Hand-over after the visit to the hotel group

They want a delivery robot for room service: staff load it at the desk, it rides the lift, calls the guest, opens and goes home to charge. Night staffing is the reason. We'd build 1,500 a year.

**What it carries**
- Two orders under separate lock, 10 kg each, each up to a 180 mm cube.
- A compartment opens within 3 s. Nothing that closes may press harder than 20 N on a hand.

**Where it goes**
- Full lifts and narrow corridors: at most 560 mm across, 1,100 mm high, 60 kg empty.
- At least 1 m/s, on carpet and mopped stone.
- Ramps of 1:10, fully loaded. It must hold there with the power gone.
- Lifts that stop up to 10 mm off the landing, with a 25 mm gap.
- It must see legs and luggage at shin height over the front 240°, and must not go over an open stairhead.
- From 1 m/s on the level, it stops within 0.5 m. The stop button is to IEC 60947-5-1.

**Power**
- Nine hours between charges at a mean 60 W.
- Their dock exists. Two sprung poles, 64 and 111 mm above the floor, charge a 25.6 V battery at up to 6 A. It parks to ±40 mm sideways.

**Staff and guests**
- Guests confirm on a touch display, standing.
- Staff can push it away and open it when its computers have hung.
- A porter changes the battery with a screwdriver.
- Drinks will be spilt on it and in it.
- It should wear the porters' grey waistcoat.

**Money**
Works cost EUR 2,500. Tooling must pay back within three years.

**Who makes it**
We're an ordinary equipment maker: assembly hall, machine shop, sheet-metal shop and paint line. Outside we can buy castings, forgings, extrusions, mouldings in plastic and rubber, pressings, printed parts, springs, textiles, assembled boards and catalogue drives.

# The design

The robot turns on the spot in a full lift, so I make the plan round and put the two drive wheels on its middle line. It then sweeps only its own footprint. I take a base of 500 mm. Estimated mass is 50 kg, or 70 kg with both orders.

The ramp sets the drive torque: 70 × 9.81 × 0.0995 = 68 N, times a wheel radius of 0.0825 m, shared by two, is 2.8 N m a wheel. A bought 6.5 inch hub motor gives 5 N m rated and 15 peak. At its 139 rpm the robot does 139/60 × π × 0.165 = 1.2 m/s. A geared motor beside each wheel would also do, but it adds a gearbox, a coupling and bearings to the cost, and would cut into the chassis plate under the battery. Each hub motor has a spring-applied 5 N m brake, which closes when the power fails.

**Keeping the drive wheels on a lift's threshold**

The simplest base has fixed drive wheels and four casters. When the front casters climb 10 mm, the body tips about the rear ones, and the drive wheels rise 10 × 155/281 = 5.5 mm off the floor. That loses. Drive wheels on their own springs stay down, but their grip doesn't grow with the payload.

So each drive wheel shares a rocker with the front caster ahead of it. The pivot is 68 mm ahead of the wheel and, driving forward, 58 mm behind the caster's contact, so 58/126 or 46% of any load added at the pivot goes to the drive wheel. On a 10 mm step the rocker tips 4.5° against the floor and the body follows by 1.4°. That uses about 3.2° of the 4.8° before the buffer.

A free rocker would let the body dip when it brakes. I stand a coil spring round the buffer at each end: 160 N at 35 mm against 52 N at 68 mm, about 2 N m nose-up a side. I estimate that the rear casters stay down to 2.8 m/s² of braking.

Both rockers turn on one 25 mm square stainless axle with 16 mm journals, so the wheels stay parallel. The axle hangs under a 6 mm steel chassis plate. A 6 mm steel deck stands 97 mm above that plate on six standoffs, and takes the buffers. The battery, 86 mm high, lies between them. Steel is cheap here, and its weight is low down.

**Seeing at shin height**

A scanner on the nose would need a second one to see round the body. Instead I leave a gap between base and body, 25 mm high, and let one lidar look out through it, 165 mm ahead of the centre. Four steel posts of 20 mm carry the body across the gap, and a hollow aluminium post takes the cables. Seen from the lidar, the outermost post ends 42° from straight behind, so about 275° stays open. I size the posts for a 100 N push at the crown: 75 N m over their 170 mm spacing is 220 N a post, which is little.

Above the posts, three 4 mm aluminium plates and four 16 mm square uprights form two storeys of 286 mm. In steel those plates would add about 8 kg, high up, and use most of the mass allowance.

**Doors that stay inside the body**

A hinged door sweeps a quarter of a metre into the corridor, toward the guest's knees. A drawer needs slides and pushes 10 kg out over the rear casters. A curved shutter that slides round inside the shell needs no room outside. It spans 86°, turns 84° and hangs from a steel arm on a central pivot with two ball bearings. Short acetal channels guide its lower edge.

A worm gearmotor turns a 24-tooth brass pinion against an acetal sector with 144 teeth to the full circle, so 6:1. The worm holds the door shut without a lock. The current limit holds the door's torque to an estimated 2.7 N m: 2.7/0.1965 = 14 N at the edge. At 40° a second it opens in 2.1 s.

**Where the tooling money goes**

Three years is 4,500 robots. I expect that to repay injection moulds for the covers, liners and doors, but the sum is still to be done. Thermoformed covers need cheaper tools, but every boss, lap and rib would be bonded in by hand. A die-cast chassis wouldn't repay its die, so the plates are laser-cut and tapped, and change without tools. The 26 angle brackets are all one piece, 39,000 a year, which earns a progressive die.

The skirt and the body's shell are split into front and rear halves, so that each draws straight off its core. The lips at the side seams change sides from stretch to stretch, so neither edge can step in or out. Covers are ABS. The dark band at the neck is PC-ABS, and the contact carrier a flame-retardant grade. The waistcoat is grey cloth, formed and bonded to the front shell.

**Power, leads and people**

The pack is 25.6 V × 24 Ah = 614 Wh. Two nickel-plated brass strips, 129 mm long, meet the dock's poles. A diode keeps them from being live from the pack.

Motor and brake leads hang in loops for the rockers. No cable crosses an endless joint or rides on a door. The trunk cables climb the hollow post to the door board, the screen computer and the two switches in the crown. Collars 3 mm high stand round the large ports of the base cover and the band, and a lift-out tray lies in each bay.

The stop button cuts the drive relay and the brake supply, and separately takes the torque off the driver. A key switch beside it lifts the brakes when turned left and opens the doors when turned right, without any controller.

Assembly runs upward: axle, rockers and casters on the chassis plate, then electronics, the deck with its posts, storeys and head. Liners, doors and rear shell go on from behind. The skirts and the hatch come last, because service takes them off first. For a battery change, two skirt screws, two bar screws and two plugs come out, and the pack slides to the rear.

**Verdicts against the brief**

- Orders: met. The tray's flat floor is about 208 × 202 mm, with about 209 mm between its rim and the top of the opening. Under each 10 kg, the liner stands on a plate with four rubber feet and two runners.
- Size: met, 502 mm over the charging strips and 962 mm high, against 560 and 1,100; the wider base asked for below must stay within 560 mm. Mass: met on the 50 kg estimate, against 60, to be weighed with that base.
- Speed: met, 1.2 m/s against 1. Door time: met, 2.1 s against 3. Closing force: 14 N by estimate, to be tested.
- Ramp: met on torque, 2.8 N m against 5 for both motor and brake. Grip on wet stone is to be tested.
- Lift: the travel suffices for 10 mm, and a 75 mm caster sinks only 2 mm into a 25 mm gap. Climbing depends on tyre grip, worst from a standstill, so steps are taken forward and rolling. To be tested.
- Stopping: the brakes give 2 × 5/0.0825 = 121 N, or 1.7 m/s² loaded. That is 0.29 m, and 0.39 m with 0.1 s of delay, if the tyres hold. At rest the drive wheels carry about a third of the loaded weight, 229 N, so 121 N takes a friction of 0.53, which mopped stone may not give. Their load under braking must be worked out, and grippier tyres or more weight on them provided if it falls short. The stairhead sums rest on the same braking. To be tested for grip.
- View: met, 275° against 240°.
- Stairheads: to be tested. Eight drop sensors see an edge at least 63 mm before the first wheel gets there. With 0.1 s of delay and 1.7 m/s², a stop takes 71 mm from 0.35 m/s but 43 mm from 0.25 m/s, so they guard only up to 0.25 m/s. Above that the forward depth camera must see the edge. So the motor driver holds the wheels to 0.25 m/s, in reverse always and forward until its limit input is fed. Two timers on the power board, apart from the computers, feed it only while map and camera both keep reporting floor ahead. If either falls silent at 1.2 m/s, 0.2 s of delay takes 0.24 m and slowing at 1.7 m/s² takes 0.41 m. That is 0.65 m, and the camera has seen the floor to at least 0.8 m ahead of the casters.
- Running time: met with a new pack. Nine hours at 60 W takes 540 of 614 Wh, so a pack that has faded by more than 12% falls short. The robot reads the pack's coulomb counter and calls for a new pack once a full charge holds less than 560 Wh, so hotels buy packs sooner.
- Dock: met. The strips lie at 64 and 111 mm and reach 64.5 mm to either side, past ±40 mm.
- Display and waistcoat: met, with an 8 inch touchscreen about 0.94 m up, tilted 16° from level, and grey cloth on the front shell. Battery change: met, with a hex screwdriver. Stop button, pushing away and opening with hung computers: the circuits provide for them, to be tested. That the button conforms to IEC 60947-5-1 isn't shown: we must buy one certified to it, with direct-opening contacts. Spills: to be tested.
- Cost: not costed. Hub motors, passive casters, untooled plates and the single bracket serve it. Before release, quotes must settle the works cost against EUR 2,500 and the tooling's payback over three years.

I see two weak spots, and both stay open. With the brakes on, a forward push of about 44 N at the crown of the empty robot lifts its rear casters, by estimate. That could bring it down on a child. It must withstand 100 N there from any side, and misses that. Before release the base must widen to the brief's 560 mm, its wheels and drop sensors moving outward, with fixed glides at the rim that still clear ramps and steps. At 50 kg, 100 N takes 100 × 0.957/(50 × 9.81) = 0.195 m from its centre of mass to the tipping edge. That much must be left when the robot has already leaned onto a glide, which brings the two closer. So the places of wheels, casters and glides, and the glides' height, have to be worked out together, and then tested. The model still has the 500 mm base, with its wheels and drop sensors not yet moved outward, and lacks the glides. And with a dead battery the key has no power: the bays are then reached through four rear-shell screws and two in each door, and the brakes keep staff from pushing it away. Either staff get a portable supply for the charging strips, which also feed the key's circuit, or the brakes get a hand release. Neither is in the model yet, and the hotel group has still to be asked which it wants.

design.py (build123d, millimetres) builds the pieces and their assembly, and ends with product, the parts list, where each made piece names the folder of its shop programs. Its other words: bodies: what moves as one, the first standing still; joins: how the copies of a body hold; joints: a tree, each at 0 in the pose drawn; stops: copies that meet at the end of a range; couples: gears, screws, belts and cables; rolls: how it runs on the floor; springs: their two ends; cables: drawn only; order: each copy with the way it comes from, and how far; show: about six seconds of the product at work; along: threaded on before the wire is fixed; carries: the load of its use; yearly: how many are made in a year; spec: the ratings, loads, sizes and flows of such a product; drives: what moves each axis; tools: tool points with their payload; tolerances: datums, sizes and fits that matter, by piece. Part 1 of 4:

FILE: design.py
"""Hotel delivery robot: two hub motors, each on a rocker with a front caster, two rear casters, two bays behind curved shutters. The front is -y."""
import functools
import math

from build123d import *


# ---------------------------------------------------------------- outside
WALL, SEAM, DRAFT = 3, 0.3, 1  # mouldings: wall, half the gap between two covers, degrees
BLEND, ROOT_BLEND, SHUT_LEAN = WALL / 2, 0.75, 3  # radii of the mouldings' inside corners and at the roots of bosses and collars; degrees at which a mould's halves shut
BASE_R, SKIRT_LOW, SKIRT_WIDEST, SKIRT_HIGH = 250, 38, 112, 223
SKIRT_ARC_LOW, SKIRT_ARC_HIGH = 217, 380  # radii of the skirt's belly below and above its widest line
COVER_R, COVER_LOW, COVER_EDGE, COVER_TOP, COVER_FLAT_R = 233, SKIRT_HIGH + 2 * SEAM, 226, 229, 200
SONAR_D, SONAR_PITCH, SONAR_Z, SONAR_ANGLES, SONAR_TILT = 17, 25, 211, (-31, 0, 31), 14
HATCH_ANGLE, HATCH_Z, HATCH_H, HATCH_GAP = -46, 156.5, 69, 0.5
HATCH_FRAMES = ((215, -66, 49, -0.4), (260, -79, 101, 0.4))  # the opening flares: distance from the axis, left, right, added half height
LEDGE_W, LEDGE_T, LEDGE_GAP, LEDGE_FRAMES = 4, 2, 0.2, ((215, -69, 58, 2), (260, -82, 99, 4))  # the ledge behind the hatch and its outer edge
CONTACT_R, CONTACT_W, CONTACT_H, CONTACT_Z, CONTACT_FLANGE_Y, CONTACT_FLANGE_L = 248.5, 140, 74, 86, -214, 180
STRIP_L, STRIP_W, STRIP_R, STRIP_BACK_Y, STRIP_ZS, STRIP_SCREW_X = 129, 11, 252, -238, (64, 111), 25
CONTACT_WALL, SLEEVE_D = 2.5, 6  # brass sleeves let the terminal screws clamp metal to metal
CONTACT_ROOM, TROUGH_WALL, STRIP_CHAMFER = (CONTACT_W - 3.6, CONTACT_H - 3.4), 1.8, CONTACT_WALL / 2  # the strips' back edges clear the radius of their troughs
EYE_D, EYE_NOSE, EYE_X, EYE_Z, BEACON_Z = 5, 2.5, 16, 89, 128  # docking optics
HEM_Z, HEM, WAIST, SHOULDER, NECK = 254, (234.5, 257), (204, 615), (217, 853), (197, 875)  # the body's outline: radius, height
SHELL_WALL, SHELL_BLEND, REVEAL_BLEND = 3.5, 2, 1  # wall; radii of its inside corners and behind the doors' thinner reveals
LAP_L, SKIRT_LAPS, SHELL_LAPS = 5, (44, 100, 160, 217), (262, 380, 500, 620, 735, 848)  # the side seams' lips change sides at these heights
RIB_H, RIB_ROOT, RIB_TIP = 7, 1.8, 1.2
SKIRT_RIBS, SHELL_RIBS = {-1: ((145, 178), -18, 60), 1: ((115, 160), -60, 60)}, ((330, 410, 490, 610, 690), -48, 48)  # heights, and angles from the half's middle
SPRUE_Z, SPRUE_HOLE, SPRUE_DRAFT = 540, 8, 1  # the shells' sprues are drilled out: cloth covers the front hole, a plug the rear one
RECESS_X, RECESS_Z, RECESS_CORNER, RECESS_FLARE = 86, 738, 28, 38  # inner edge of the collar's bevel
BEVEL_X, BEVEL_Z, BEVEL_CORNER, BEVEL_FLARE = 102, 728, 40, 22  # its outer edge
BAND_LOW, BAND_CREASE, BAND_RIM, BAND_FLOOR, TONGUE_LOW = 866, (196, 878), (172, 896), 889, 730
BEZEL_W, BEZEL_LOW, BEZEL_HIGH, BEZEL_PROUD, BEZEL_WALL, BEZEL_LAP = 110, 761, 874, 1.8, 2.5, 4
CHEST_SONAR_Z, MIC_Z = 806, 780
VISOR_Y, VISOR_Z, VISOR_TILT, VISOR_W, VISOR_H = -183.5, 849, 20, 90, 32  # the tilted floor of the depth camera's recess
CROWN_TOP, CROWN_FLANK = 957, ((171.5, 898), (143, 924), (118, 958))
CROWN_FRONT = ((-140, 899.5), (-72.3, 936.2), (-33, CROWN_TOP))  # foot, turning point and top of the scoop
SLOPE_Y, SLOPE = -25, 16  # the rear slope that holds the screen
POD_Z, POD_ROWS = 916, ((-181, 27, 27), (-174, 34, 31), (-160, 43, 35), (-140, 50, 38), (-118, 53, 39.5))  # y, half width, half height
POD_WALL, POD_WINDOW_D, GATE_FLAT, HOOD_Y, HOOD_W, HOOD_H = 2.2, 48, 0.5, -122, 57, 46
CLOTH, COAT_TOP, COAT_NECK = 0.5, 850, ((122, 638), (134, 850))  # the waistcoat's neckline: x, z
COAT_FRONTS = {-1: ((-23, 256), (-7, 266), (-27, 281), (-27, 562), (-6, 575)), 1: ((25, 256), (-21, 285), (-21, 559))}  # the meeting edges of its two panels

# ---------------------------------------------------------------- base
WHEEL_D, TYRE_W, TRACK, RIM_D = 165, 44, 350, 124
AXLE_D, AXLE_FLATS, AXLE_Z = 16, 14, WHEEL_D / 2
CASTER_X, CASTER_Y, CASTER_TYRE_W, CASTER_GAP, TRAIL = 88, 144, 22, 7, 18
CASTER_D, CASTER_H, CASTER_STEM, REAR_CASTER = 75, 95, 25, (101, 137)
CHASSIS_Z, CHASSIS_T, CHASSIS_R, CHASSIS_NOSE = CASTER_H, 6, 228, -203
CHASSIS_TOP = CHASSIS_Z + CHASSIS_T
DECK_Z, DECK_T, DECK_R = 198, 6, 210
DECK_TOP, POST_L = DECK_Z + DECK_T, DECK_Z - CHASSIS_TOP
# Each drive wheel shares a rocker with the caster ahead of it, so that the payload adds to its grip. At rest the drive wheels carry a third of the weight; as
# they pull, the motors' torque lightens the front casters and loads the wheels. A coil spring bears on each end of a rocker: together they hold the nose up
# with 4 N m, and with 1.65 N m more for each degree that it dips. The rear casters stay down to 2.8 m/s2 with any load, and the tyres slip before that.
ROCKER_X, ROCKER_Y = 121, -68  # the rockers' middle planes and their common pivot, level with the wheels' axis
BEAM, BEAM_SCREW_X, BEAM_POST_X, JOURNAL_D, END_FLOAT = 2 * (CHASSIS_Z - AXLE_Z), 45, 88, 16, 0.3  # the square rocker axle
BUSH_D, BUSH_L, BUSH_FLANGE, BUSH_RIM, END_WASHER_T = 18, 17, 1, 24, 2
CARRIER_W, CARRIER_FRONT, CARRIER_STEP, CARRIER_BACK, CAP_T, CAP_L = 36, ROCKER_Y - 22, -30, 24, 10, 46
CAP_SCREWS = [(x, y) for x in (-10, 10) for y in (-16, 16)]
CASTER_ARM_T, CASTER_ARM_BACK, CASTER_ARM_R, CASTER_ROOM_R = 8, ROCKER_Y + 24, 14, 27
CASTER_ARM_SCREWS = [(x, ROCKER_Y + y) for x in (-10, 10) for y in (-15, 15)]
WHEEL_STOP, CASTER_STOP, STOP_SPACER_L, STOP_D, STOP_L = (ROCKER_X, 0), (112, -103), 70, 20, 20  # buffers over both ends of a rocker
SPRING_SEAT_D, SPRING_SEAT_T = 30, 1.25  # a washer over each buffer seats the spring that stands round it
SPRING_TOP, CASTER_ARM_TOP, CAP_TOP = DECK_Z - STOP_SPACER_L - SPRING_SEAT_T, CHASSIS_Z + CASTER_ARM_T, AXLE_Z + AXLE_FLATS / 2 + CAP_T
CASTER_SPRING = (2.8, 28, 3, 36, SPRING_TOP - CASTER_ARM_TOP)  # wire, outside, active coils, free and fitted length: 13 N/mm, 160 N
WHEEL_SPRING = (2.5, 27, 4, 35, SPRING_TOP - CAP_TOP)  # 6.8 N/mm, 52 N
BRAKE_D, BRAKE_LEAD = 84, (33, -8)  # the hub motors' spring-applied brakes, and where their leads leave them: behind the axle
STANDOFF_D, STANDOFFS = 14, [(s * x, y) for x, y in ((BEAM_POST_X, ROCKER_Y), (134, 58), (158, 112)) for s in (-1, 1)]
BATTERY, BATTERY_Y, BATTERY_STOP_X, PAD, PAD_GAP = (176, 216, 86), 92, 40, (120, 20, 5), 3.5  # it slides out to the rear
STRAP_T, STRAP_W, STRAP_SCREW_X, BAR_T, BAR_W = 2, 30, 102, 3, 22
DRIVER, DRIVER_Y, DRIVER_SCREWS = (148, 88, 32), -62, [(x, y) for x in (-68, 68) for y in (-38, 38)]  # under the deck
COMPUTER, COMPUTER_Y, COMPUTER_SCREWS = (144, 76, 38), -75, [(x, y) for x in (-66, 66) for y in (-32, 32)]
POWER_BOARD, POWER_BOARD_Y, BOARD_T, BOARD_INSET, BOARD_LIFT = (144, 80), -155, 1.6, 5, 8
POWER_BOARD_LIFT = 16  # the front casters' races rise under its edges, and stay clear of it with the buffers squeezed and the springs shut
# The depth camera sees the floor from 0.8 m ahead of the casters, and a stop from 1.2 m/s takes 0.5 m: it guards stairs at speed. The drop sensors guard wherever
# the camera hasn't seen floor: docking, turning and reversing, at 0.25 m/s or less, from which a stop takes 43 mm with its delay. One stands on each side of every
# caster and looks outward, so that at any angle to an edge it leads the first wheel by 63 mm of travel or more forward, and by 78 in reverse.
DROP_SEEN, DROP_LOW = (62, 223), 30  # angle from the nose and radius of the pair that peeps out under the hem
DROP_SENSORS, DROP_TILT = [(s * angle, r) for angle, r in ((8, 203), DROP_SEEN, (118, 223), (166, 214)) for s in (-1, 1)], 35  # the others, and the beams' slant
DROP_SCREWS = ((-5, 14), (5, 14))
PANEL_R, PANEL_W, PANEL_H, SWITCH_Z, SWITCH_D = 210, 68, 87, 147, 22  # behind the hatch
MAGNET_X, MAGNET_Z = 26, 178
LIDAR_Y, LIDAR_D, LIDAR_Z, LIDAR_BASE_H, LIDAR_HEAD_H = -165, 80, 214, 15, 23
LIDAR_SCREWS, LIDAR_LIFT = [(x, y) for x in (-22, 22) for y in (-20, 20)], LIDAR_Z - DECK_Z
LIDAR_PLATE, LIDAR_PLATE_SCREWS = (120, 100), [(x, y) for x in (-52, 52) for y in (-12, 12)]  # the lidar drops through the deck on it, and comes out to the front
LIDAR_SLOT, SEAL_Z, SEAL_W, SEAL_T, SEAL_GAP = 88, 221, 6, 3, 2  # a foam strip round the lidar's base, which the cover's sleeve squeezes by a third
COVER_COLLAR, COVER_COLLAR_T, COVER_SPRUE = 3, 2, 5  # upstands round the cover's ports; its sprue is clipped level with them
COVER_SCREWS = [(s * x, y) for s in (-1, 1) for x, y in ((178, -5), (36, 196))]
WAIST_POSTS, WAIST_POST_D = [(x, y) for x in (-95, 95) for y in (-45, 125)], 20
PORT_HOLE, DROP_PORTS = 14, [(s * x, y) for x, y in ((153, -100), (171, 129), (122, 176)) for s in (-1, 1)]
LEAD_X, LEAD_Y, COLLAR_D, COLLAR_H = 86, -36, 24, 8  # where the motor leads rise, the relief grommets' collars
CLIP_ANGLE, CLIP_R, CLIP_Z = 38, 216, 140  # the clip that holds the skirt's service loop
TRUNK, RISER, TRUNK_HOLE, TRUNK_D, TRUNK_BORE = (-155, 75), (-58, -124), 26, 32, 21

# ---------------------------------------------------------------- body
SHEET, LEG, LEG_HOLE, BRACKET_W = 2, 20, 12, 20  # angle brackets
PLATE_T, FLOOR_TOP, STOREY, FLOOR_R, SHELF_R, TOP_NOSE = 4, 264, 286, 226, 198, -147
SHELF_TOP, PLATE_TOP, CLEAR = FLOOR_TOP + STOREY, FLOOR_TOP + 2 * STOREY, STOREY - PLATE_T
BAYS = (FLOOR_TOP, SHELF_TOP)
PROFILE, FRONT_UPRIGHT, REAR_UPRIGHT = 16, (97, -110), (146, 28)  # square bar
UPRIGHTS = [(s * x, y) for x, y in (FRONT_UPRIGHT, REAR_UPRIGHT) for s in (-1, 1)]
BAY_W, BAY_LOW, BAY_HIGH, BAY_CORNER, BAY_BACK, MOUTH_R = 256, 17, 243, 14, FRONT_UPRIGHT[1] + PROFILE / 2, 191.5
LINER_SCREW_ZS, LINER_FEET, RUNNER_X, LAMP_Z = (66, 216), [(x, y) for x in (-48, 48) for y in (-20, 65)], 108, 218
DOOR_R, DOOR_SPAN, DOOR_TRAVEL, DOOR_LOW, DOOR_HIGH, REVEAL_R = 196.5, 86, 84, 5, 268, 199
ARM_T, ARM_TOP, SPOKE_ANGLE, SPOKE_W, YOKE_R = 3, CLEAR - 12, 110, 36, 164
TAB_X, TAB_Y, TAB_W, TAB_L, TAB_HOLE = 60, 178, 18, 19, 12
MODULE, SECTOR_TEETH, PINION_TEETH, FACE_W, BACKLASH = 1.5, 144, 24, 8, 0.15
PINION_Y = -MODULE * (SECTOR_TEETH + PINION_TEETH) / 2
SECTOR_MIDDLE, SECTOR_INNER, SECTOR_SCREW_R, SENSOR_R = -90 + DOOR_TRAVEL / 2, 58, 86, 69
PIVOT_BEARING, HUB_D, HUB_PILOT, HUB_SCREW_R, PIVOT_SHOULDER, PIVOT_FLANGE, PIVOT_SCREW_R = (12, 24, 6), 52, 30, 21, 15, 42, 15
BUFFER_R, BUFFER_D = 125, 15
GUIDE_ANGLES, GUIDE_SPAN, GUIDE_BASE, GUIDE_H, GUIDE_PLAY, GUIDE_MOUTH, GUIDE_SCREW_R = (-18, 25, 70, 110), 14, 2.5, 12, 0.5, 1.8, 182  # the doors' feet run in these
MOTOR_SCREWS, MOTOR_SHAFT, MOTOR_FLAT = [(x, y) for x in (-9, 24) for y in (-9, 9)], 6, 2.5
# Screwed brackets of the covers: x, y of the upright leg's outer face, z of the foot's outer face
SKIRT_BRACKETS = ((155, 166, CHASSIS_Z), (66, 208, DECK_TOP + SEAM + SHEET))  # the upper ones only hook over the deck
FRONT_BRACKETS = ((60, -204, FLOOR_TOP), (128, -138, SHELF_TOP), (128, -138, PLATE_TOP))
REAR_BRACKETS = ((148, 158, FLOOR_TOP), (100, 164, PLATE_TOP))
# The rear shell hangs on its upper screws. The lower ones stand in slots, which take the scatter of moulding and frame (1.5) and 20 K of heat (0.8) either way.
SHELL_SLOT, SHELL_SLOT_WELL = (5, 8.5), (10.5, 14)
CONTACT_SCREWS = [(x, z) for x in (-82, 82) for z in (66, 108)]

# ---------------------------------------------------------------- head
SPACER_L, CROWN_SPACER_L = BAND_FLOOR - WALL - PLATE_TOP, 40
SPACERS = [(s * x, y) for x, y in ((115, -92), (107, 22), (58, 128)) for s in (-1, 1)]  # front, middle and rear pairs
SCREEN, SCREEN_VIEW, SCREEN_ALONG, SCREEN_SCREWS = (190, 122, 9), (174, 110), 70, [(x, y) for x in (-37.5, 37.5) for y in (-25, 25)]  # 8 inch
GASKET_T, GASKET_GAP, PORT_COLLAR = 3, 2, 3  # foam between screen and crown; the height of the collars round the band's ports
BUTTON_X, BUTTON_ALONG = 24, 162  # stop button and key switch, down the slope
DOOR_BOARD, DOOR_BOARD_AT, TABLET, TABLET_AT = (110, 76), (-72, 76), (100, 70, 24), (72, 78)
FAN_AT, FAN_SIZE, FAN_PITCH, SPEAKER_X, SPEAKER_Y = (89, -38), 60, 50, 44, 160
CAMERA_SCREWS, POD_BOSS_X, BEZEL_BOSS_X, CLAMP_Z = ((-20, -104), (20, -104)), 46, 36, 781

# ---------------------------------------------------------------- the middles of the boards' keyed sockets
POWER_PLUGS = {"battery": (-54, 23.6), "main switch": (-15.6, 30), "motor driver": (40, 23.6), "trunk": (57, 22), "charge": (-7.5, 5), "computer": (-66, -14), "brakes": (-66, 5), "stop": (51, -34),
               "key": (-56, -34), "rear right drops": (-42.5, -34), "right drops": (-27.5, -34), "docking": (-11, -34), "sonars": (5.5, -34), "left drops": (20.5, -34),
               "rear left drops": (35.5, -34), "battery bus": (66, 23), "computer bus": (66, 9), "driver bus": (66, -6), "trunk bus": (66, -22)}
DOOR_PLUGS = {"trunk": (-49, 19), "trunk bus": (-49, 5), "lower lamp": (-49, -8), "upper lamp": (-49, -20), "screen computer": (49, 19), "fan": (49, 5), "sonar": (49, -18),
              "lower motor": (-34, -32), "lower open": (-18.5, -32), "lower shut": (-6.5, -32), "upper open": (6.5, -32), "upper shut": (18.5, -32), "upper motor": (34, -32)}

# ---------------------------------------------------------------- holes
PILOT, BOSS_D, WELL_D, WELL_FLOOR, WELL_BLEND = 3.3, 8.4, 9, 2.5, 0.5  # the pilot takes a 4.2 tapping screw, the well an M4 button head
CLEAR_M3, CLEAR_M4, CLEAR_M6, CLEAR_M8, CLEAR_M10 = 3.4, 4.5, 6.6, 9, 10.5
CLINCH_HOLE, WASHER_T = 5.4, 0.8  # of an M4 self-clinching nut and an M4 washer
TAP_DRILL = {3: 2.5, 4: 3.3, 5: 4.2, 6: 5.0, 8: 6.8}
POST_THREAD, POST_DRILL, WAIST_THREAD, WAIST_DRILL, STRIP_THREAD, STRIP_DRILL = 14, 20, 18, 26, 7, 10.5

X, Y, Z = Vector(1, 0, 0), Vector(0, 1, 0), Vector(0, 0, 1)
ON = (Align.CENTER, Align.CENTER, Align.MIN)
UNDER = (Align.CENTER, Align.CENTER, Align.MAX)
SIDES = (-1, 1)


def sin(degrees):
    return math.sin(math.radians(degrees))


def cos(degrees):
    return math.cos(math.radians(degrees))


def tan(degrees):
    return math.tan(math.radians(degrees))


def polar(r, degrees):
    return r * cos(degrees), r * sin(degrees)


def facing(at, way, x_dir=None):
    """A place whose z points that way."""
    way = Vector(way)
    return Plane(origin=at, z_dir=way, x_dir=x_dir or (X if abs(way.X) < 0.5 else Y.cross(way))).location


def front(y):
    """A sketch plane at y, seen from the front: x across, z up."""
    return Plane.XZ.offset(-y)


def peg(at, way, d, length, draft=0.0):
    """A round peg that starts with diameter d and widens by its draft."""
    plane = Plane(facing(at, way))
    return Solid.make_cone(d / 2, d / 2 + length * tan(draft), length, plane) if draft else Solid.make_cylinder(d / 2, length, plane)


def flared(w, h, corner, z, y0, y1, draft, x=0.0):
    """A rounded block along y that is w by h at y0 and grows by its draft toward y1."""
    grow = abs(y1 - y0) * tan(draft)
    with BuildPart() as block:
        for y, more in ((y0, 0), (y1, grow)):
            with BuildSketch(front(y)):
                with Locations((x, z)):
                    RectangleRounded(w + 2 * more, h + 2 * more, corner + more)
        loft(ruled=True)
    return block.part


def turned(*outline):
    """A solid of revolution about z from its (radius, z) corners."""
    with BuildPart() as body:
        with BuildSketch(Plane.XZ):
            Polygon(*outline, align=None)
        revolve(axis=Axis.Z)
    return body.part


def tapped(at, way, d, thread, depth):
    """A blind tapped hole; depth is that of the drill's point."""
    r = TAP_DRILL[d] / 2
    return turned((0, 0), (d / 2, 0), (d / 2, thread), (r, thread), (r, depth - r / tan(59)), (0, depth)).moved(facing(at, way))


def dished(well, way, blend):
    """A well with a radius round its floor."""
    return well.fillet(blend, well.faces().sort_by(Axis((0, 0, 0), way))[0].edges()) if blend else well


def screw_well(seat, way, length, hole=CLEAR_M4, blend=0.0):
    """The sunk room for an M4 screw's head over a floor that lies on seat."""
    return [dished(peg(Vector(seat) + way * WELL_FLOOR, way, WELL_D, length, DRAFT), way, blend), peg(Vector(seat) - way, way, hole, WELL_FLOOR + 2)]


def holes(d, places):
    """Takes round holes out of the sketch in hand."""
    with Locations(*places):
        Circle(d / 2, mode=Mode.SUBTRACT)


def about(centre, pattern, turn=0):
    """A pattern of points, turned and moved to a centre."""
    return [(centre[0] + x * cos(turn) - y * sin(turn), centre[1] + x * sin(turn) + y * cos(turn)) for x, y in pattern]


def corners(size, inset):
    return [(i * (size[0] / 2 - inset), j * (size[1] / 2 - inset)) for i in SIDES for j in SIDES]


def folded(t, *face):
    """The section of bent sheet: face runs along one side, the metal lies to its left, the inside radius is t."""
    face = [Vector(p) for p in face]
    lefts = [Z.cross((b - a).normalized()) for a, b in zip(face, face[1:])]
    back = [p + (a + b) * (t / (1 + a.dot(b))) for p, a, b in zip(face, [lefts[0], *lefts], [*lefts, lefts[-1]])]
    with BuildSketch() as section:
        Polygon(*[(p.X, p.Y) for p in face + back[::-1]], align=None)
        for k, (a, b) in enumerate(zip(lefts, lefts[1:]), 1):
            inside, outside = (back[k], face[k]) if a.cross(b).Z > 0 else (face[k], back[k])
            fillet(section.vertices().sort_by_distance(inside)[0], t)
            fillet(section.vertices().sort_by_distance(outside)[0], 2 * t)
    return section.sketch


def teeth(count, first, number):
    """The outline of involute teeth, 20 degrees, from the one at the angle first on, counterclockwise."""
    pitch = MODULE * count / 2
    base, root, tip = pitch * cos(20), pitch - 1.25 * MODULE, pitch + MODULE

    def half(r):
        involute = lambda a: math.tan(a) - a
        return math.degrees((math.pi * MODULE - 2 * BACKLASH) / (4 * pitch) + involute(math.radians(20)) - involute(math.acos(min(base / r, 1))))

    edges, low = [], max(base, root)
    for angle in (first + 360 * k / count for k in range(number)):
        up, down = ([polar(r, angle + s * half(r)) for r in (low, pitch, tip)] for s in SIDES)
        feet = [polar(root, angle + s * half(low)) for s in SIDES]
        edges += [Edge.make_three_point_arc(*up), Edge.make_line(up[2], down[2]), Edge.make_three_point_arc(*down[::-1])]
        edges += [Edge.make_line(feet[0], up[0]), Edge.make_line(down[0], feet[1])] if low > root else []
        edges.append(Edge.make_line(feet[1], polar(root, angle + 360 / count - half(low))))
    return Wire(edges)


def laps(radius, wall, levels, side, rebates=False):
    """The lips of a half cover, or its rebates for the other half's. The lip changes sides from stretch to stretch, so that neither edge can step in or out."""
    owner = -side if rebates else side
    frames = ((owner, wall / 2 - 0.1, wall + 2, 1), (-owner * (LAP_L + 0.6), wall / 2 + 0.05, wall + 2, 1.4)) if rebates else \
             ((owner * SEAM, wall / 2 + 0.1, wall - 0.1, 1.4), (-owner * LAP_L, wall / 2 + 0.25, wall - 0.2, 1.9))  # y, depths under the skin, shortening

    def outline(s, low, high, y, shallow, deep, less):
        heights = [low + less + (high - low - 2 * less) * k / 4 for k in range(5)]
        one, other = (Edge.make_spline([Vector(s * radius(z, inset), y, z) for z in heights]) for inset in (shallow, deep))
        return Wire([one, Edge.make_line(one @ 1, other @ 1), other, Edge.make_line(other @ 0, one @ 0)])

    stretches = list(zip(levels, levels[1:]))[owner > 0::2]
    return [Solid.make_loft([outline(s, *stretch, *frame) for frame in frames], ruled=True) for stretch in stretches for s in SIDES]


def hoop_ribs(inner_radius, side, heights, start, end):
    """Ribs round the inside of a half cover."""
    with BuildPart() as ribs:
        with BuildSketch(Plane.XZ.rotated((0, 0, side * 90 + start))):
            for z in heights:
                r = inner_radius(z)
                Polygon((r - RIB_H, z - RIB_TIP / 2), (r + 1, z - RIB_ROOT / 2), (r + 1, z + RIB_ROOT / 2), (r - RIB_H, z + RIB_TIP / 2), align=None)
        revolve(axis=Axis.Z, revolution_arc=end - start)
    return ribs.solids()


# ================================================================ skirt
def skirt_radius(z, inset=0.0):
    arc = SKIRT_ARC_LOW if z < SKIRT_WIDEST else SKIRT_ARC_HIGH
    return BASE_R - arc + math.sqrt((arc - inset) ** 2 - (z - SKIRT_WIDEST) ** 2)


@functools.cache
def skirt_barrel(inset=0.0):
    """The skirt's outer body or, set in by a wall, its room, which runs out at both ends."""
    belly = [(skirt_radius(z, inset), z) for z in (SKIRT_LOW + (SKIRT_HIGH - SKIRT_LOW) * k / 10 for k in range(11))]
    past = 60 if inset else 0
    with BuildPart() as barrel:
        with BuildSketch(Plane.XZ):
            with BuildLine():
                Spline(*belly)
                ends = [(belly[-1][0], SKIRT_HIGH + past), (0, SKIRT_HIGH + past), (0, SKIRT_LOW - past), (belly[0][0], SKIRT_LOW - past)]
                Polyline(*([belly[-1], *ends, belly[0]] if past else ends))
            make_face()
        revolve(axis=Axis.Z)
    return barrel.part


def cored_bosses(bosses, way, inner_radius):
    """Bosses along y from their end faces (x, y, z) to a round wall, and their pilot holes."""
    reach = [math.sqrt(inner_radius(z) ** 2 - x * x) - abs(y) for x, y, z in bosses]
    posts = [peg(at, way * Y, BOSS_D, length + 12, 0.6) for at, length in zip(bosses, reach)]
    pilots = [peg(Vector(at) - way * Y, way * Y, PILOT + 0.15, length + 0.5, -0.55) for at, length in zip(bosses, reach)]
    return posts, pilots


def skirt_bosses(side):
    """The lower pair, then the upper."""
    return [(s * x, side * y, z - LEG_HOLE) for x, y, z in SKIRT_BRACKETS for s in SIDES]


SKIRT_WELLS = skirt_bosses(1)[:2]  # the rear skirt is screwed on from outside, for a change of battery


def hatch_opening(gap=0.0, frames=HATCH_FRAMES):
    """The service opening, turned to face the front."""
    with BuildPart() as opening:
        for r, left, right, more in frames:
            with BuildSketch(front(-r)):
                with Locations(((left + right - gap / 2) / 2, HATCH_Z)):
                    RectangleRounded(right - left - 2.5 * gap, HATCH_H + 2 * more - 2 * gap, 3)
        loft(ruled=True)
    return opening.part


@functools.cache
def skirt_room(side):
    """What a skirt half encloses; side is -1 at the front."""
    inner_radius = lambda z: skirt_radius(z, WALL)
    bosses = skirt_bosses(side)[2:] if side > 0 else skirt_bosses(side) + [(x, CONTACT_FLANGE_Y, z) for x, z in CONTACT_SCREWS]
    posts, pilots = cored_bosses(bosses, side, inner_radius)
    with BuildPart() as room:
        add(skirt_barrel(WALL))
        add([*posts, *hoop_ribs(inner_radius, side, *SKIRT_RIBS[side])], mode=Mode.SUBTRACT)
        if side > 0:
            add([peg(at, Y, WELL_D + 5, 50, DRAFT) for at in SKIRT_WELLS], mode=Mode.SUBTRACT)
        else:
            add(hatch_opening(frames=LEDGE_FRAMES).rotate(Axis.Z, HATCH_ANGLE) - skirt_barrel(WALL + LEDGE_GAP + LEDGE_T), mode=Mode.SUBTRACT)
        add([*pilots, *laps(skirt_radius, WALL, SKIRT_LAPS, side, rebates=True)])
    return room.part


SONAR_PLACES = [Rot(0, 0, a) * facing((0, -skirt_radius(SONAR_Z), SONAR_Z), (0, -cos(SONAR_TILT), sin(SONAR_TILT))) for a in SONAR_ANGLES]


def make_front_skirt(drilled=True):
    with BuildPart() as skirt:
        add(skirt_barrel())
        split(bisect_by=front(-SEAM), keep=Keep.TOP)
        add(skirt_room(-1), mode=Mode.SUBTRACT)
        add(laps(skirt_radius, WALL, SKIRT_LAPS, -1))
        add(hatch_opening().rotate(Axis.Z, HATCH_ANGLE) - skirt_barrel(WALL + LEDGE_GAP), mode=Mode.SUBTRACT)
        add(hatch_opening(LEDGE_W).rotate(Axis.Z, HATCH_ANGLE), mode=Mode.SUBTRACT)
        add(flared(CONTACT_W + 1, CONTACT_H + 1, 5, CONTACT_Z, -222, -260, DRAFT), mode=Mode.SUBTRACT)
        add(peg((0, -240, BEACON_Z), -Y, EYE_D, 15), mode=Mode.SUBTRACT)
        if drilled:
            with Locations(*[place * Pos(s * SONAR_PITCH / 2, 0) for place in SONAR_PLACES for s in SIDES]):
                Cylinder(SONAR_D / 2, 16, mode=Mode.SUBTRACT)
    return skirt.part


def make_rear_skirt():
    with BuildPart() as skirt:
        add(skirt_barrel())
        split(bisect_by=front(SEAM), keep=Keep.BOTTOM)
        add(skirt_room(1), mode=Mode.SUBTRACT)
        add(laps(skirt_radius, WALL, SKIRT_LAPS, 1))
        add([hollow for at in SKIRT_WELLS for hollow in screw_well(at, Y, 50)], mode=Mode.SUBTRACT)
    return skirt.part


def make_service_hatch():
    """Built facing the front. It lies on the skirt's ledge, and two magnets on posts hold it to the steel switch panel."""
    with BuildPart() as hatch:
        add(skirt_barrel())
        add(hatch_opening(HATCH_GAP), mode=Mode.INTERSECT)
        add(skirt_barrel(WALL), mode=Mode.SUBTRACT)
        add(flared(16, 8, 2, HATCH_Z + HATCH_H / 2, -255, -230, 3, 6), mode=Mode.SUBTRACT)  # finger notch
        for s in SIDES:
            end = Vector(s * MAGNET_X, -PANEL_R - 0.2, MAGNET_Z)
            reach = math.sqrt(skirt_radius(MAGNET_Z, WALL) ** 2 - MAGNET_X**2) + end.Y
            add(peg(end, -Y, 9.5, reach + 1.5, 0.6))
            add([peg(end, -Y, 6.1, 2.8), peg(end, -Y, 5, reach - 1, -0.6)], mode=Mode.SUBTRACT)
    return hatch.part


def strip_outline(grow=0.0):
    with BuildSketch() as outline:
        SlotOverall(STRIP_L + 2 * grow, STRIP_W + 2 * grow)
    return outline.sketch


def strip_block(z, grow, y0, y1, draft):
    """A charging strip's outline, drawn from y0 to y1 with draft."""
    with BuildPart() as block:
        for y, more in ((y0, grow), (y1, grow + abs(y1 - y0) * tan(draft))):
            with BuildSketch(front(y)):
                with Locations((0, z)):
                    add(strip_outline(more))
        loft(ruled=True)
    return block.part


@functools.cache
def contact_room():
    """The carrier's hollow back, and the pockets that core it out under, between and over the strips' troughs."""
    floor, (w, h), trough = STRIP_BACK_Y + CONTACT_WALL, CONTACT_ROOM, STRIP_W / 2 + TROUGH_WALL
    levels = [CONTACT_Z - h / 2 + 0.6, *(z + s * trough for z in STRIP_ZS for s in SIDES), CONTACT_Z + h / 2 - 0.6]
    with BuildPart() as room:
        add(flared(w, h, 3, CONTACT_Z, CONTACT_FLANGE_Y + 10, floor, -DRAFT))
        fillet(room.edges().group_by(Axis.Y)[0], CONTACT_WALL / 2)
        for low, high in zip(levels[::2], levels[1::2]):
            blend = CONTACT_WALL / 2 if high - low > 2 * CONTACT_WALL else ROOT_BLEND
            with BuildPart() as pocket:
                add(flared(STRIP_L, high - low, blend + 0.3, (low + high) / 2, floor + 2, -CONTACT_R, -DRAFT))
                Cylinder(CONTACT_R - CONTACT_WALL, 200, align=ON, mode=Mode.INTERSECT)
                fillet(pocket.faces().sort_by(Axis.Y)[0].edges(), blend)
    return room.part


def make_contact_carrier():
    with BuildPart() as carrier:
        add(flared(CONTACT_W + 1, CONTACT_H + 1, 5, CONTACT_Z, CONTACT_FLANGE_Y, -255, -DRAFT))
        Cylinder(CONTACT_R, 200, align=ON, mode=Mode.INTERSECT)
        with BuildSketch(front(CONTACT_FLANGE_Y)):  # flange
            with Locations((0, CONTACT_Z)):
                RectangleRounded(CONTACT_FLANGE_L, CONTACT_H + 4, 6)
            with Locations(*CONTACT_SCREWS):
                Circle(CLEAR_M4 / 2, mode=Mode.SUBTRACT)
        extrude(amount=-CONTACT_WALL)
        root = carrier.faces().filter_by(Plane.XZ).sort_by(Axis.Y)[0].inner_wires().sort_by(SortBy.LENGTH)[-1]
        fillet(root.edges(), CONTACT_WALL / 2)
        add(contact_room(), mode=Mode.SUBTRACT)
        for z in STRIP_ZS:
            with BuildPart(mode=Mode.SUBTRACT) as trough:
                add(strip_block(z, 0.2, STRIP_BACK_Y, -255, DRAFT))
                fillet(trough.edges().group_by(Axis.Y)[-1], CONTACT_WALL / 2)
            add([peg((s * STRIP_SCREW_X, -230, z), -Y, SLEEVE_D + 0.3, 12) for s in SIDES], mode=Mode.SUBTRACT)
        add([peg((s * EYE_X, -240, EYE_Z), -Y, EYE_D, 15) for s in SIDES], mode=Mode.SUBTRACT)
    return carrier.part


def make_charging_strip(drilled=True):
    """Its origin lies on the robot's axis."""
    with BuildPart() as strip:
        add(strip_block(0, 0, STRIP_BACK_Y, -255, -3))
        chamfer(strip.edges().group_by(Axis.Y)[-1], STRIP_CHAMFER)
        with BuildPart(mode=Mode.INTERSECT):  # crowned, so that it wipes the dock's pole in a point
            with BuildSketch(Plane.XZ):
                with BuildLine():
                    crown = ThreePointArc((STRIP_R - 2.6, -6), (STRIP_R, 0), (STRIP_R - 2.6, 6))
                    Polyline(crown @ 1, (0, 6), (0, -6), crown @ 0)
                make_face()
            revolve(axis=Axis.Z)
        if drilled:
            add([tapped((s * STRIP_SCREW_X, STRIP_BACK_Y, 0), -Y, 4, STRIP_THREAD, STRIP_DRILL) for s in SIDES], mode=Mode.SUBTRACT)
    return strip.part


@functools.cache
def cover_room():
    with BuildPart() as room:
        add(turned((0, DECK_Z), (COVER_R - 5, DECK_Z), (COVER_R - 5, COVER_LOW), (COVER_FLAT_R, COVER_TOP - WALL), (0, COVER_TOP - WALL)))
        add([peg((x, y, DECK_TOP), Z, WELL_D + 4.5, 25, DRAFT) for x, y in COVER_SCREWS], mode=Mode.SUBTRACT)
        add(turned((68.4, DECK_TOP + 13), (69.8, DECK_TOP + 13), (70, COVER_TOP), (68.2, COVER_TOP)), mode=Mode.SUBTRACT)  # stiffening rib
        bore, mouth, top = LIDAR_D / 2 + SEAL_GAP, SEAL_Z - 3, COVER_TOP + COVER_COLLAR
        with Locations((0, LIDAR_Y)):  # the lidar's sleeve, with a lead-in for the seal
            add(peg((0, 0, mouth), Z, 2 * bore + 4.6, COVER_TOP - mouth, DRAFT), mode=Mode.SUBTRACT)
            add(turned((0, mouth), (bore + 1.3, mouth), (bore + 0.05, SEAL_Z), (bore - 0.15, top), (0, top)))
    return room.part


def make_base_cover():
    """The base's roof: collars keep a spill from its ports, and it runs off at the rim."""
    with BuildPart() as cover:
        with BuildSketch(Plane.XZ):
            Polygon((0, DECK_TOP), (COVER_R - 6, DECK_TOP), (COVER_R - 6, COVER_LOW), (COVER_R, COVER_LOW), (COVER_R - 0.8, COVER_EDGE), (COVER_FLAT_R, COVER_TOP), (0, COVER_TOP), align=None)
        revolve(axis=Axis.Z)
        fillet(cover.edges().filter_by_position(Axis.Z, COVER_EDGE - 0.1, COVER_EDGE + 0.1), 1.8)
        ports, top = [(TRUNK, TRUNK_D + 2), *[(at, WAIST_POST_D + 2) for at in WAIST_POSTS]], COVER_TOP + COVER_COLLAR
        add([peg((*at, top), -Z, d + 2 * COVER_COLLAR_T, COVER_COLLAR + 2, DRAFT) for at, d in (*ports, ((0, LIDAR_Y), LIDAR_D + 2 * SEAL_GAP))])
        add(peg((0, 0, COVER_TOP), Z, COVER_SPRUE, COVER_COLLAR, -SPRUE_DRAFT))
        add(cover_room(), mode=Mode.SUBTRACT)
        add([peg((*at, COVER_EDGE - 2), Z, d, 10, DRAFT) for at, d in ports], mode=Mode.SUBTRACT)
        add([hollow for at in COVER_SCREWS for hollow in screw_well((*at, DECK_TOP), Z, 30, 5.3)], mode=Mode.SUBTRACT)
    return cover.part


# ================================================================ body shells
WAIST_ARC = Edge.make_three_point_arc(HEM, WAIST, SHOULDER)


def body_radius(z, inset=0.0):
    centre = WAIST_ARC.arc_center
    return centre.X - math.sqrt((WAIST_ARC.radius + inset) ** 2 - (z - centre.Y) ** 2)


def tongue_radius(z, inset=0.0):
    return BAND_CREASE[0] - inset + (BAND_CREASE[1] - z) * tan(DRAFT)


@functools.cache
def torso(inset=0.0):
    """The body's outer form or, set in by a wall, its room, which runs out at both ends."""
    low, high = HEM[1], SHOULDER[1] - 0.4 * inset
    with BuildPart() as body:
        with BuildSketch(Plane.XZ) as section:
            with BuildLine():
                flank = ThreePointArc(*[(body_radius(z, inset), z) for z in (low, WAIST[1], high)])
                neck = (NECK[0] - 1.4 * inset, NECK[1])
                if inset:
                    Polyline(flank @ 1, neck, (0, NECK[1]), (0, HEM_Z - 60), (HEM[0] - 1.1 * inset, HEM_Z - 60), (HEM[0] - 1.1 * inset, HEM_Z), flank @ 0)
                else:
                    Polyline(flank @ 1, neck, (0, NECK[1]), (0, HEM_Z), (HEM[0] - 1, HEM_Z), flank @ 0)
            make_face()
            if inset:
                fillet(section.vertices().sort_by_distance(flank @ 1)[0], SHELL_BLEND)
        revolve(axis=Axis.Z)
    return body.part


def collar_line(half, low, corner, flare, high):
    """Half of the U round the chest recess, from the middle outward: pieces of (x, z) points."""
    steps = [k / 4 for k in range(5)]
    foot = [((half - corner) * t, low) for t in steps]
    bend = [(half - corner + corner * sin(90 * t), low + corner - corner * cos(90 * t)) for t in steps]
    side = [(half, low + corner + (high - flare - low - corner) * t) for t in steps]
    turn = [(half + flare - flare * cos(76 * t), high - flare + flare * sin(76 * t)) for t in steps]
    out = [(turn[-1][0] + 34 * t * sin(76), turn[-1][1] + 34 * t * cos(76)) for t in steps]
    return [[(-x, z) for x, z in foot[:0:-1]] + foot, bend, side, turn, out]


@functools.cache
def collar_scoop(deeper=0.0):
    """What is scooped out of the chest: a bevel from the body's face down to the black band's tongue."""
    inner = [[Vector(x, -math.sqrt(tongue_radius(z, -1) ** 2 - x * x), z) for x, z in run] for run in collar_line(RECESS_X, RECESS_Z, RECESS_CORNER, RECESS_FLARE, NECK[1])]
    outer = [[Vector(x, -math.sqrt(body_radius(z) ** 2 - x * x), z) for x, z in run] for run in collar_line(BEVEL_X, BEVEL_Z, BEVEL_CORNER, BEVEL_FLARE, SHOULDER[1])]

    def frame(share, y=None):
        runs = [[a + (b - a) * share for a, b in zip(*pair)] for pair in zip(inner, outer)]
        runs = [[Vector(p.X, p.Y + deeper if y is None else y, p.Z - 0.4 * deeper) for p in run] for run in runs]
        runs = [[Vector(-p.X, p.Y, p.Z) for p in run[::-1]] for run in runs[:0:-1]] + runs
        right, left = runs[-1][-1], runs[0][0]
        lid = [right, Vector(right.X, right.Y, 930), Vector(left.X, left.Y, 930), left]
        return Wire([*(Edge.make_spline(run, parameters=list(range(len(run)))) for run in runs), *(Edge.make_line(a, b) for a, b in zip(lid, lid[1:]))])

    return Solid.make_loft([frame(-0.45, -60), frame(-0.45), frame(1.5), frame(1.5, -270)], ruled=True)


def neck_bore(low):
    """The seat of the black band, from that height up; at the front it also trims the collar's lip."""
    high = NECK[1] + 60
    return turned((0, low), (tongue_radius(low, -0.6), low), (tongue_radius(high, -0.6), high), (0, high))


def front_bosses():
    return [(s * x, y, z + LEG_HOLE) for x, y, z in FRONT_BRACKETS for s in SIDES]


@functools.cache
def front_shell_room():
    inner_radius = lambda z: body_radius(z, SHELL_WALL)
    posts, pilots = cored_bosses(front_bosses(), -1, inner_radius)
    with BuildPart() as room:
        add(torso(SHELL_WALL))
        add(collar_scoop(SHELL_WALL), mode=Mode.SUBTRACT)
        fillet(room.edges(Select.NEW).filter_by_position(Axis.Z, 0, SHOULDER[1] - SHELL_WALL), SHELL_BLEND)
        add(neck_bore(TONGUE_LOW - 15))
        add(posts, mode=Mode.SUBTRACT)
        fillet(room.edges(Select.NEW), ROOT_BLEND)
        add(hoop_ribs(inner_radius, -1, *SHELL_RIBS), mode=Mode.SUBTRACT)
        add([*pilots, *laps(body_radius, SHELL_WALL, SHELL_LAPS, -1, rebates=True)])
    return room.part


def make_front_shell(drilled=True):
    with BuildPart() as shell:
        add(torso())
        split(bisect_by=front(-SEAM), keep=Keep.TOP)
        add(collar_scoop(), mode=Mode.SUBTRACT)
        add(front_shell_room(), mode=Mode.SUBTRACT)
        add(laps(body_radius, SHELL_WALL, SHELL_LAPS, -1))
        if drilled:
            add(peg((0, 0, SPRUE_Z), -Y, SPRUE_HOLE, BASE_R), mode=Mode.SUBTRACT)
    return shell.part


def doorway(bay, grow=0.0):
    return flared(BAY_W - 6 + 2 * grow, BAY_HIGH - BAY_LOW - 6 + 2 * grow, BAY_CORNER + grow, bay + (BAY_LOW + BAY_HIGH) / 2, 130, 250, DRAFT)


def rear_wells():
    """The lower pair, then the upper."""
    return [(s * x, y, z + LEG_HOLE) for x, y, z in REAR_BRACKETS for s in SIDES]


def upright_slot(at, size, start, end, wall=0.0):
    """An upright slot along y, between two distances from a screw's seat."""
    (x, y, z), (w, h) = at, size
    return flared(w + 2 * wall, h + 2 * wall, w / 2 + wall - 0.25, z, y + start, y + end, DRAFT, x)


VENTS = [(s * (14 + 8 * k), PLATE_TOP + 8) for s in SIDES for k in range(9)]


@functools.cache
def rear_shell_room():
    with BuildPart() as room:
        add(torso(SHELL_WALL))
        add([doorway(bay, 2.6) for bay in BAYS], mode=Mode.SUBTRACT)  # reveals
        fillet(room.edges(Select.NEW), REVEAL_BLEND)
        with Locations((0, 0, FLOOR_TOP)):
            Cylinder(REVEAL_R, 2 * STOREY, align=ON)
        add(neck_bore(SHOULDER[1]))
        wells = [upright_slot(at, SHELL_SLOT_WELL, 0, 50, WELL_FLOOR) for at in rear_wells()[:2]] + [peg(at, Y, WELL_D + 5, 50, DRAFT) for at in rear_wells()[2:]]
        add(wells, mode=Mode.SUBTRACT)
        fillet(room.edges(Select.NEW), ROOT_BLEND)
        add(laps(body_radius, SHELL_WALL, SHELL_LAPS, 1, rebates=True))
    return room.part


def make_rear_shell(drilled=True):
    with BuildPart() as shell:
        add(torso())
        split(bisect_by=front(SEAM), keep=Keep.BOTTOM)
        add([doorway(bay) for bay in BAYS], mode=Mode.SUBTRACT)
        add(rear_shell_room(), mode=Mode.SUBTRACT)
        add(laps(body_radius, SHELL_WALL, SHELL_LAPS, 1))
        for at in rear_wells()[:2]:
            add([dished(upright_slot(at, SHELL_SLOT_WELL, WELL_FLOOR, 52), Y, WELL_BLEND), upright_slot(at, SHELL_SLOT, -1, WELL_FLOOR + 1)], mode=Mode.SUBTRACT)
        add([hollow for at in rear_wells()[2:] for hollow in screw_well(at, Y, 50, blend=WELL_BLEND)], mode=Mode.SUBTRACT)
        add([flared(3, 9, 1.4, z, 190, 220, DRAFT, x) for x, z in VENTS], mode=Mode.SUBTRACT)
        if drilled:
            add(peg((0, 0, SPRUE_Z), Y, SPRUE_HOLE, BASE_R), mode=Mode.SUBTRACT)
    return shell.part


def coat_panel(side, spare=0):
    """One half of the waistcoat: grey cloth, stretched over the front shell and bonded to it. With a spare margin, the solid form that it is shaped on."""
    neck = [(side * x, z) for x, z in (*COAT_NECK, (COAT_NECK[-1][0] + 40, COAT_TOP + 1))]
    with BuildPart() as panel:
        with BuildSketch(Plane.XZ):
            with BuildLine():
                heights = (HEM[1] - spare, WAIST[1], COAT_TOP + spare)
                one = ThreePointArc(*[(body_radius(z), z) for z in heights])
                other = Line((0, heights[0]), (0, heights[-1])) if spare else ThreePointArc(*[(body_radius(z, -CLOTH), z) for z in heights])
                Line(one @ 0, other @ 0)
                Line(one @ 1, other @ 1)
            make_face()
        revolve(axis=Axis.Z)
        with BuildSketch(front(spare - 1)) as pattern:
            rest = [(neck[-1][0], NECK[1]), (side * BASE_R, NECK[1]), (side * BASE_R, SKIRT_HIGH), (COAT_FRONTS[side][0][0], SKIRT_HIGH)]
            Polygon(*[*COAT_FRONTS[side], *neck, *rest][::-side], align=None)
            fillet([pattern.vertices().sort_by_distance((x, z, 0))[0] for x, z in neck[:2]], 26)
        extrude(amount=BASE_R, dir=-Y, mode=Mode.INTERSECT)
    return panel.part


def make_left_waistcoat_panel():
    return coat_panel(1)


def make_right_waistcoat_panel():
    return coat_panel(-1)


# ================================================================ head covers
def pod_body(inset=0.0):
    """The camera pod or, set in by a wall, its room."""
    rows = [(y, a - 1.1 * inset, b - inset) for y, a, b in POD_ROWS]
    if inset:
        rows = [(POD_ROWS[0][0] + 4.5, 27.5, 26), *rows[2:-1], (rows[-1][0] + 1, *rows[-1][1:])]
    with BuildPart() as pod:
        for y, a, b in rows:
            with BuildSketch(front(y)):
                with Locations((0, POD_Z)):
                    Ellipse(a + 0.01, b)
        loft()
        with Locations(Pos(0, POD_ROWS[-1][0], BAND_FLOOR + inset) * Rot(-DRAFT, 0, 0)):  # its sole
            Box(130, 160, 30, align=UNDER, mode=Mode.SUBTRACT)
    return pod.part

@functools.cache
def pod_room():
    back = POD_ROWS[-1][0]
    with BuildPart() as room:
        add(pod_body(POD_WALL))
        sole, nose = room.faces().sort_by(Axis.Z)[0], room.faces().sort_by(Axis.Y)[0]
        fillet((sole.edges() + nose.edges()).filter_by_position(Axis.Y, POD_ROWS[0][0], back), POD_WALL / 2)
        for s in SIDES:  # screw bosses, joined to the wall and cored down to it
            add(flared(2 * BOSS_D, BOSS_D, BOSS_D / 2 - 0.1, POD_Z, back, back - 50, 0.6, s * (POD_BOSS_X + BOSS_D / 2)), mode=Mode.SUBTRACT)
            fillet(room.edges(Select.NEW).filter_by_position(Axis.Y, POD_ROWS[0][0], back - 1), ROOT_BLEND)
        add([peg((s * POD_BOSS_X, back + 0.5, POD_Z), -Y, PILOT + 0.2, 55, -0.55) & pod_body(POD_WALL) for s in SIDES])
    return room.part


def make_pod_housing():
    nose = POD_ROWS[0][0]
    with BuildPart() as pod:
        add(pod_body())
        add(pod_room(), mode=Mode.SUBTRACT)
        add([dished(peg((0, nose - 1, POD_Z), Y, POD_WINDOW_D + 0.2, 3), -Y, ROOT_BLEND), peg((0, nose, POD_Z), Y, POD_WINDOW_D - 7, 6)], mode=Mode.SUBTRACT)
    return pod.part


def make_pod_window():
    r = POD_WINDOW_D / 2
    with BuildPart() as window:
        with BuildSketch(Plane.XZ):
            with BuildLine():
                TangentArc((0, 8), (r - 0.5, 2.4), tangent=X)
                Polyline((r - 0.5, 2.4), (r, 2), (r, ROOT_BLEND), (r - ROOT_BLEND, 0), (r - 3.5, 0), (r - 3.5, 1.2))
                TangentArc((0, 5.8), (r - 3.5, 1.2), tangent=X)
                Line((0, 5.8), (0, 8))
            make_face()
        revolve(axis=Axis.Z)
        split(bisect_by=front(GATE_FLAT - r), keep=Keep.BOTTOM)
    return window.part


def band_body(inset=0.0):
    """The black band's outer body or its room."""
    low = TONGUE_LOW - 40
    crease, brink, foot = (BAND_CREASE[0] - inset, BAND_CREASE[1] - 0.45 * inset), (BAND_RIM[0] - 4.2 + inset, BAND_RIM[1] - inset), (BAND_RIM[0] - 4.7 + inset, BAND_FLOOR - inset)
    rim = [brink] if inset else [BAND_RIM, brink]
    with BuildPart() as band:
        with BuildSketch(Plane.XZ) as section:
            with BuildLine():
                RadiusArc(crease, rim[0], -90)
                Polyline(*rim, foot, (0, foot[1]), (0, low), (tongue_radius(low, inset), low), crease)
            make_face()
            for corner, radius in ((crease, WALL), (brink, BLEND), (foot, BLEND + WALL)) if inset else ((foot, WALL),):
                fillet(section.vertices().sort_by_distance(corner)[0], radius)
        revolve(axis=Axis.Z)
    return band.part


def chin_notch(wall=0.0):
    """The dip in the band's rim under the pod's chin."""
    with BuildPart() as notch:
        for z, nose, back, more in ((BAND_FLOOR - wall, 13, 28, 0.4 * wall), (BAND_RIM[1] + 1, 20, 40, 1.5 * wall)):
            with BuildSketch(Plane.XY.offset(z)):
                Polygon((-nose - more, -184 - more), (nose + more, -184 - more), (back + more, -159 + more), (-back - more, -159 + more), align=None)
        loft(ruled=True)
    return notch.part


@functools.cache
def band_room():
    with BuildPart() as room:
        add(band_body(WALL))
        add(chin_notch(WALL), mode=Mode.SUBTRACT)
    return room.part


def bezel_window(grow=0.0, y0=-170, y1=-230):
    return flared(BEZEL_W - 2 * BEZEL_LAP + 2 * grow, BEZEL_HIGH - BEZEL_LOW - 2 * BEZEL_LAP + 2 * grow, 5 + grow, (BEZEL_LOW + BEZEL_HIGH) / 2, y0, y1, DRAFT)


ON_SLOPE = Pos(0, SLOPE_Y, CROWN_TOP) * Rot(-SLOPE, 0, 0)
BUTTONS = [ON_SLOPE * Pos(s * BUTTON_X, BUTTON_ALONG) for s in SIDES]
FRAME_FEET = [(x, y) for x in (-36, 36) for y in (-14, 92)]
BAND_EYE, BAND_EYE_Y = 16, 31
BAND_PORTS = ((-BUTTON_X, 123, 32), (BUTTON_X, 123, 32), (-72, -10, 14), (72, -10, 14), (0, -72, 24))  # x, y, diameter: buttons and cables


def tongue_outline():
    """The tongue as seen from the front, drawn through the band's wall."""
    half = RECESS_X + 9
    with BuildPart() as prism:
        with BuildSketch(front(-120)):
            Polygon((-half + 3, TONGUE_LOW), (half - 3, TONGUE_LOW), (half + 2, 845), (half + 24, BAND_LOW + 1), (-half - 24, BAND_LOW + 1), (-half - 2, 845), align=None)
        extrude(amount=150)
    return prism.part


def make_top_band(drilled=True):
    with BuildPart() as band:
        add(band_body())
        with BuildPart(mode=Mode.INTERSECT):  # the ring and, at the front, the tongue
            with Locations((0, 0, BAND_LOW)):
                Box(420, 420, 40, align=ON)
            add(tongue_outline())
        add(band_room(), mode=Mode.SUBTRACT)
        add(bezel_window(), mode=Mode.SUBTRACT)
        add(chin_notch(), mode=Mode.SUBTRACT)
        with Locations((0, 0, BAND_FLOOR)):
            with Locations(*SPACERS, *CAMERA_SCREWS, *FRAME_FEET):
                Cylinder(CLEAR_M4 / 2, 10, mode=Mode.SUBTRACT)
        for x, y, d in (*BAND_PORTS, (0, BAND_EYE_Y, BAND_EYE + 2)):  # collars keep a spill from the ports; it runs off by the notch under the pod
            add(peg((x, y, BAND_FLOOR), Z, d + 4, PORT_COLLAR, -2 * DRAFT) - peg((x, y, BAND_FLOOR), Z, d, PORT_COLLAR, 2 * DRAFT))
            roots = band.edges(Select.LAST).filter_by_position(Axis.Z, BAND_FLOOR - 0.1, BAND_FLOOR + 0.1).sort_by(SortBy.LENGTH)
            fillet(roots if (x, y, d) not in BAND_PORTS else roots[-1], ROOT_BLEND)
        add([peg((x, y, BAND_FLOOR), -Z, d, WALL) for x, y, d in BAND_PORTS], mode=Mode.SUBTRACT)
        if drilled:  # takes the sprue away, and passes the screen's cable
            add(peg((0, BAND_EYE_Y, BAND_FLOOR), -Z, BAND_EYE, WALL), mode=Mode.SUBTRACT)
    return band.part


VISOR = facing((0, VISOR_Y, VISOR_Z), (0, -cos(VISOR_TILT), -sin(VISOR_TILT)))
CLAMP_L, CLAMP_W = 124, 16
CLAMP_Y = -math.sqrt(tongue_radius(CLAMP_Z + CLAMP_W / 2, WALL) ** 2 - (CLAMP_L / 2) ** 2)


def tongue_cone(inset):
    return turned((0, TONGUE_LOW), (tongue_radius(TONGUE_LOW, inset), TONGUE_LOW), (tongue_radius(890, inset), 890), (0, 890))


def visor_recess(wall=0.0):
    """The depth camera's recess: a tilted floor over a sloping sill."""
    top, low = ((VISOR * Pos(0, way * (VISOR_H / 2 + wall), -wall)).position for way in (1, -1))
    with BuildPart() as recess:
        with BuildSketch(Plane.YZ):
            Polygon((top.Y, top.Z), (-210, top.Z + 0.8), (-210, low.Z - 12), (low.Y, low.Z), align=None)
        extrude(amount=60, both=True)
        add(flared(VISOR_W + 2 * wall, 100, 2, VISOR_Z, -172, -212, 3), mode=Mode.INTERSECT)
    return recess.part


@functools.cache
def bezel_room():
    """All that lies behind the bezel."""
    bosses = [(s * BEZEL_BOSS_X, CLAMP_Y, CLAMP_Z) for s in SIDES]
    posts, pilots = cored_bosses(bosses, -1, lambda z: tongue_radius(z, -BEZEL_PROUD + 0.8))
    with BuildPart() as room:
        add(tongue_cone(0))
        add(bezel_window(-0.4), mode=Mode.SUBTRACT)
        add(tongue_cone(BEZEL_WALL - BEZEL_PROUD))
        add([visor_recess(2), *posts], mode=Mode.SUBTRACT)
        add(pilots)
    return room.part
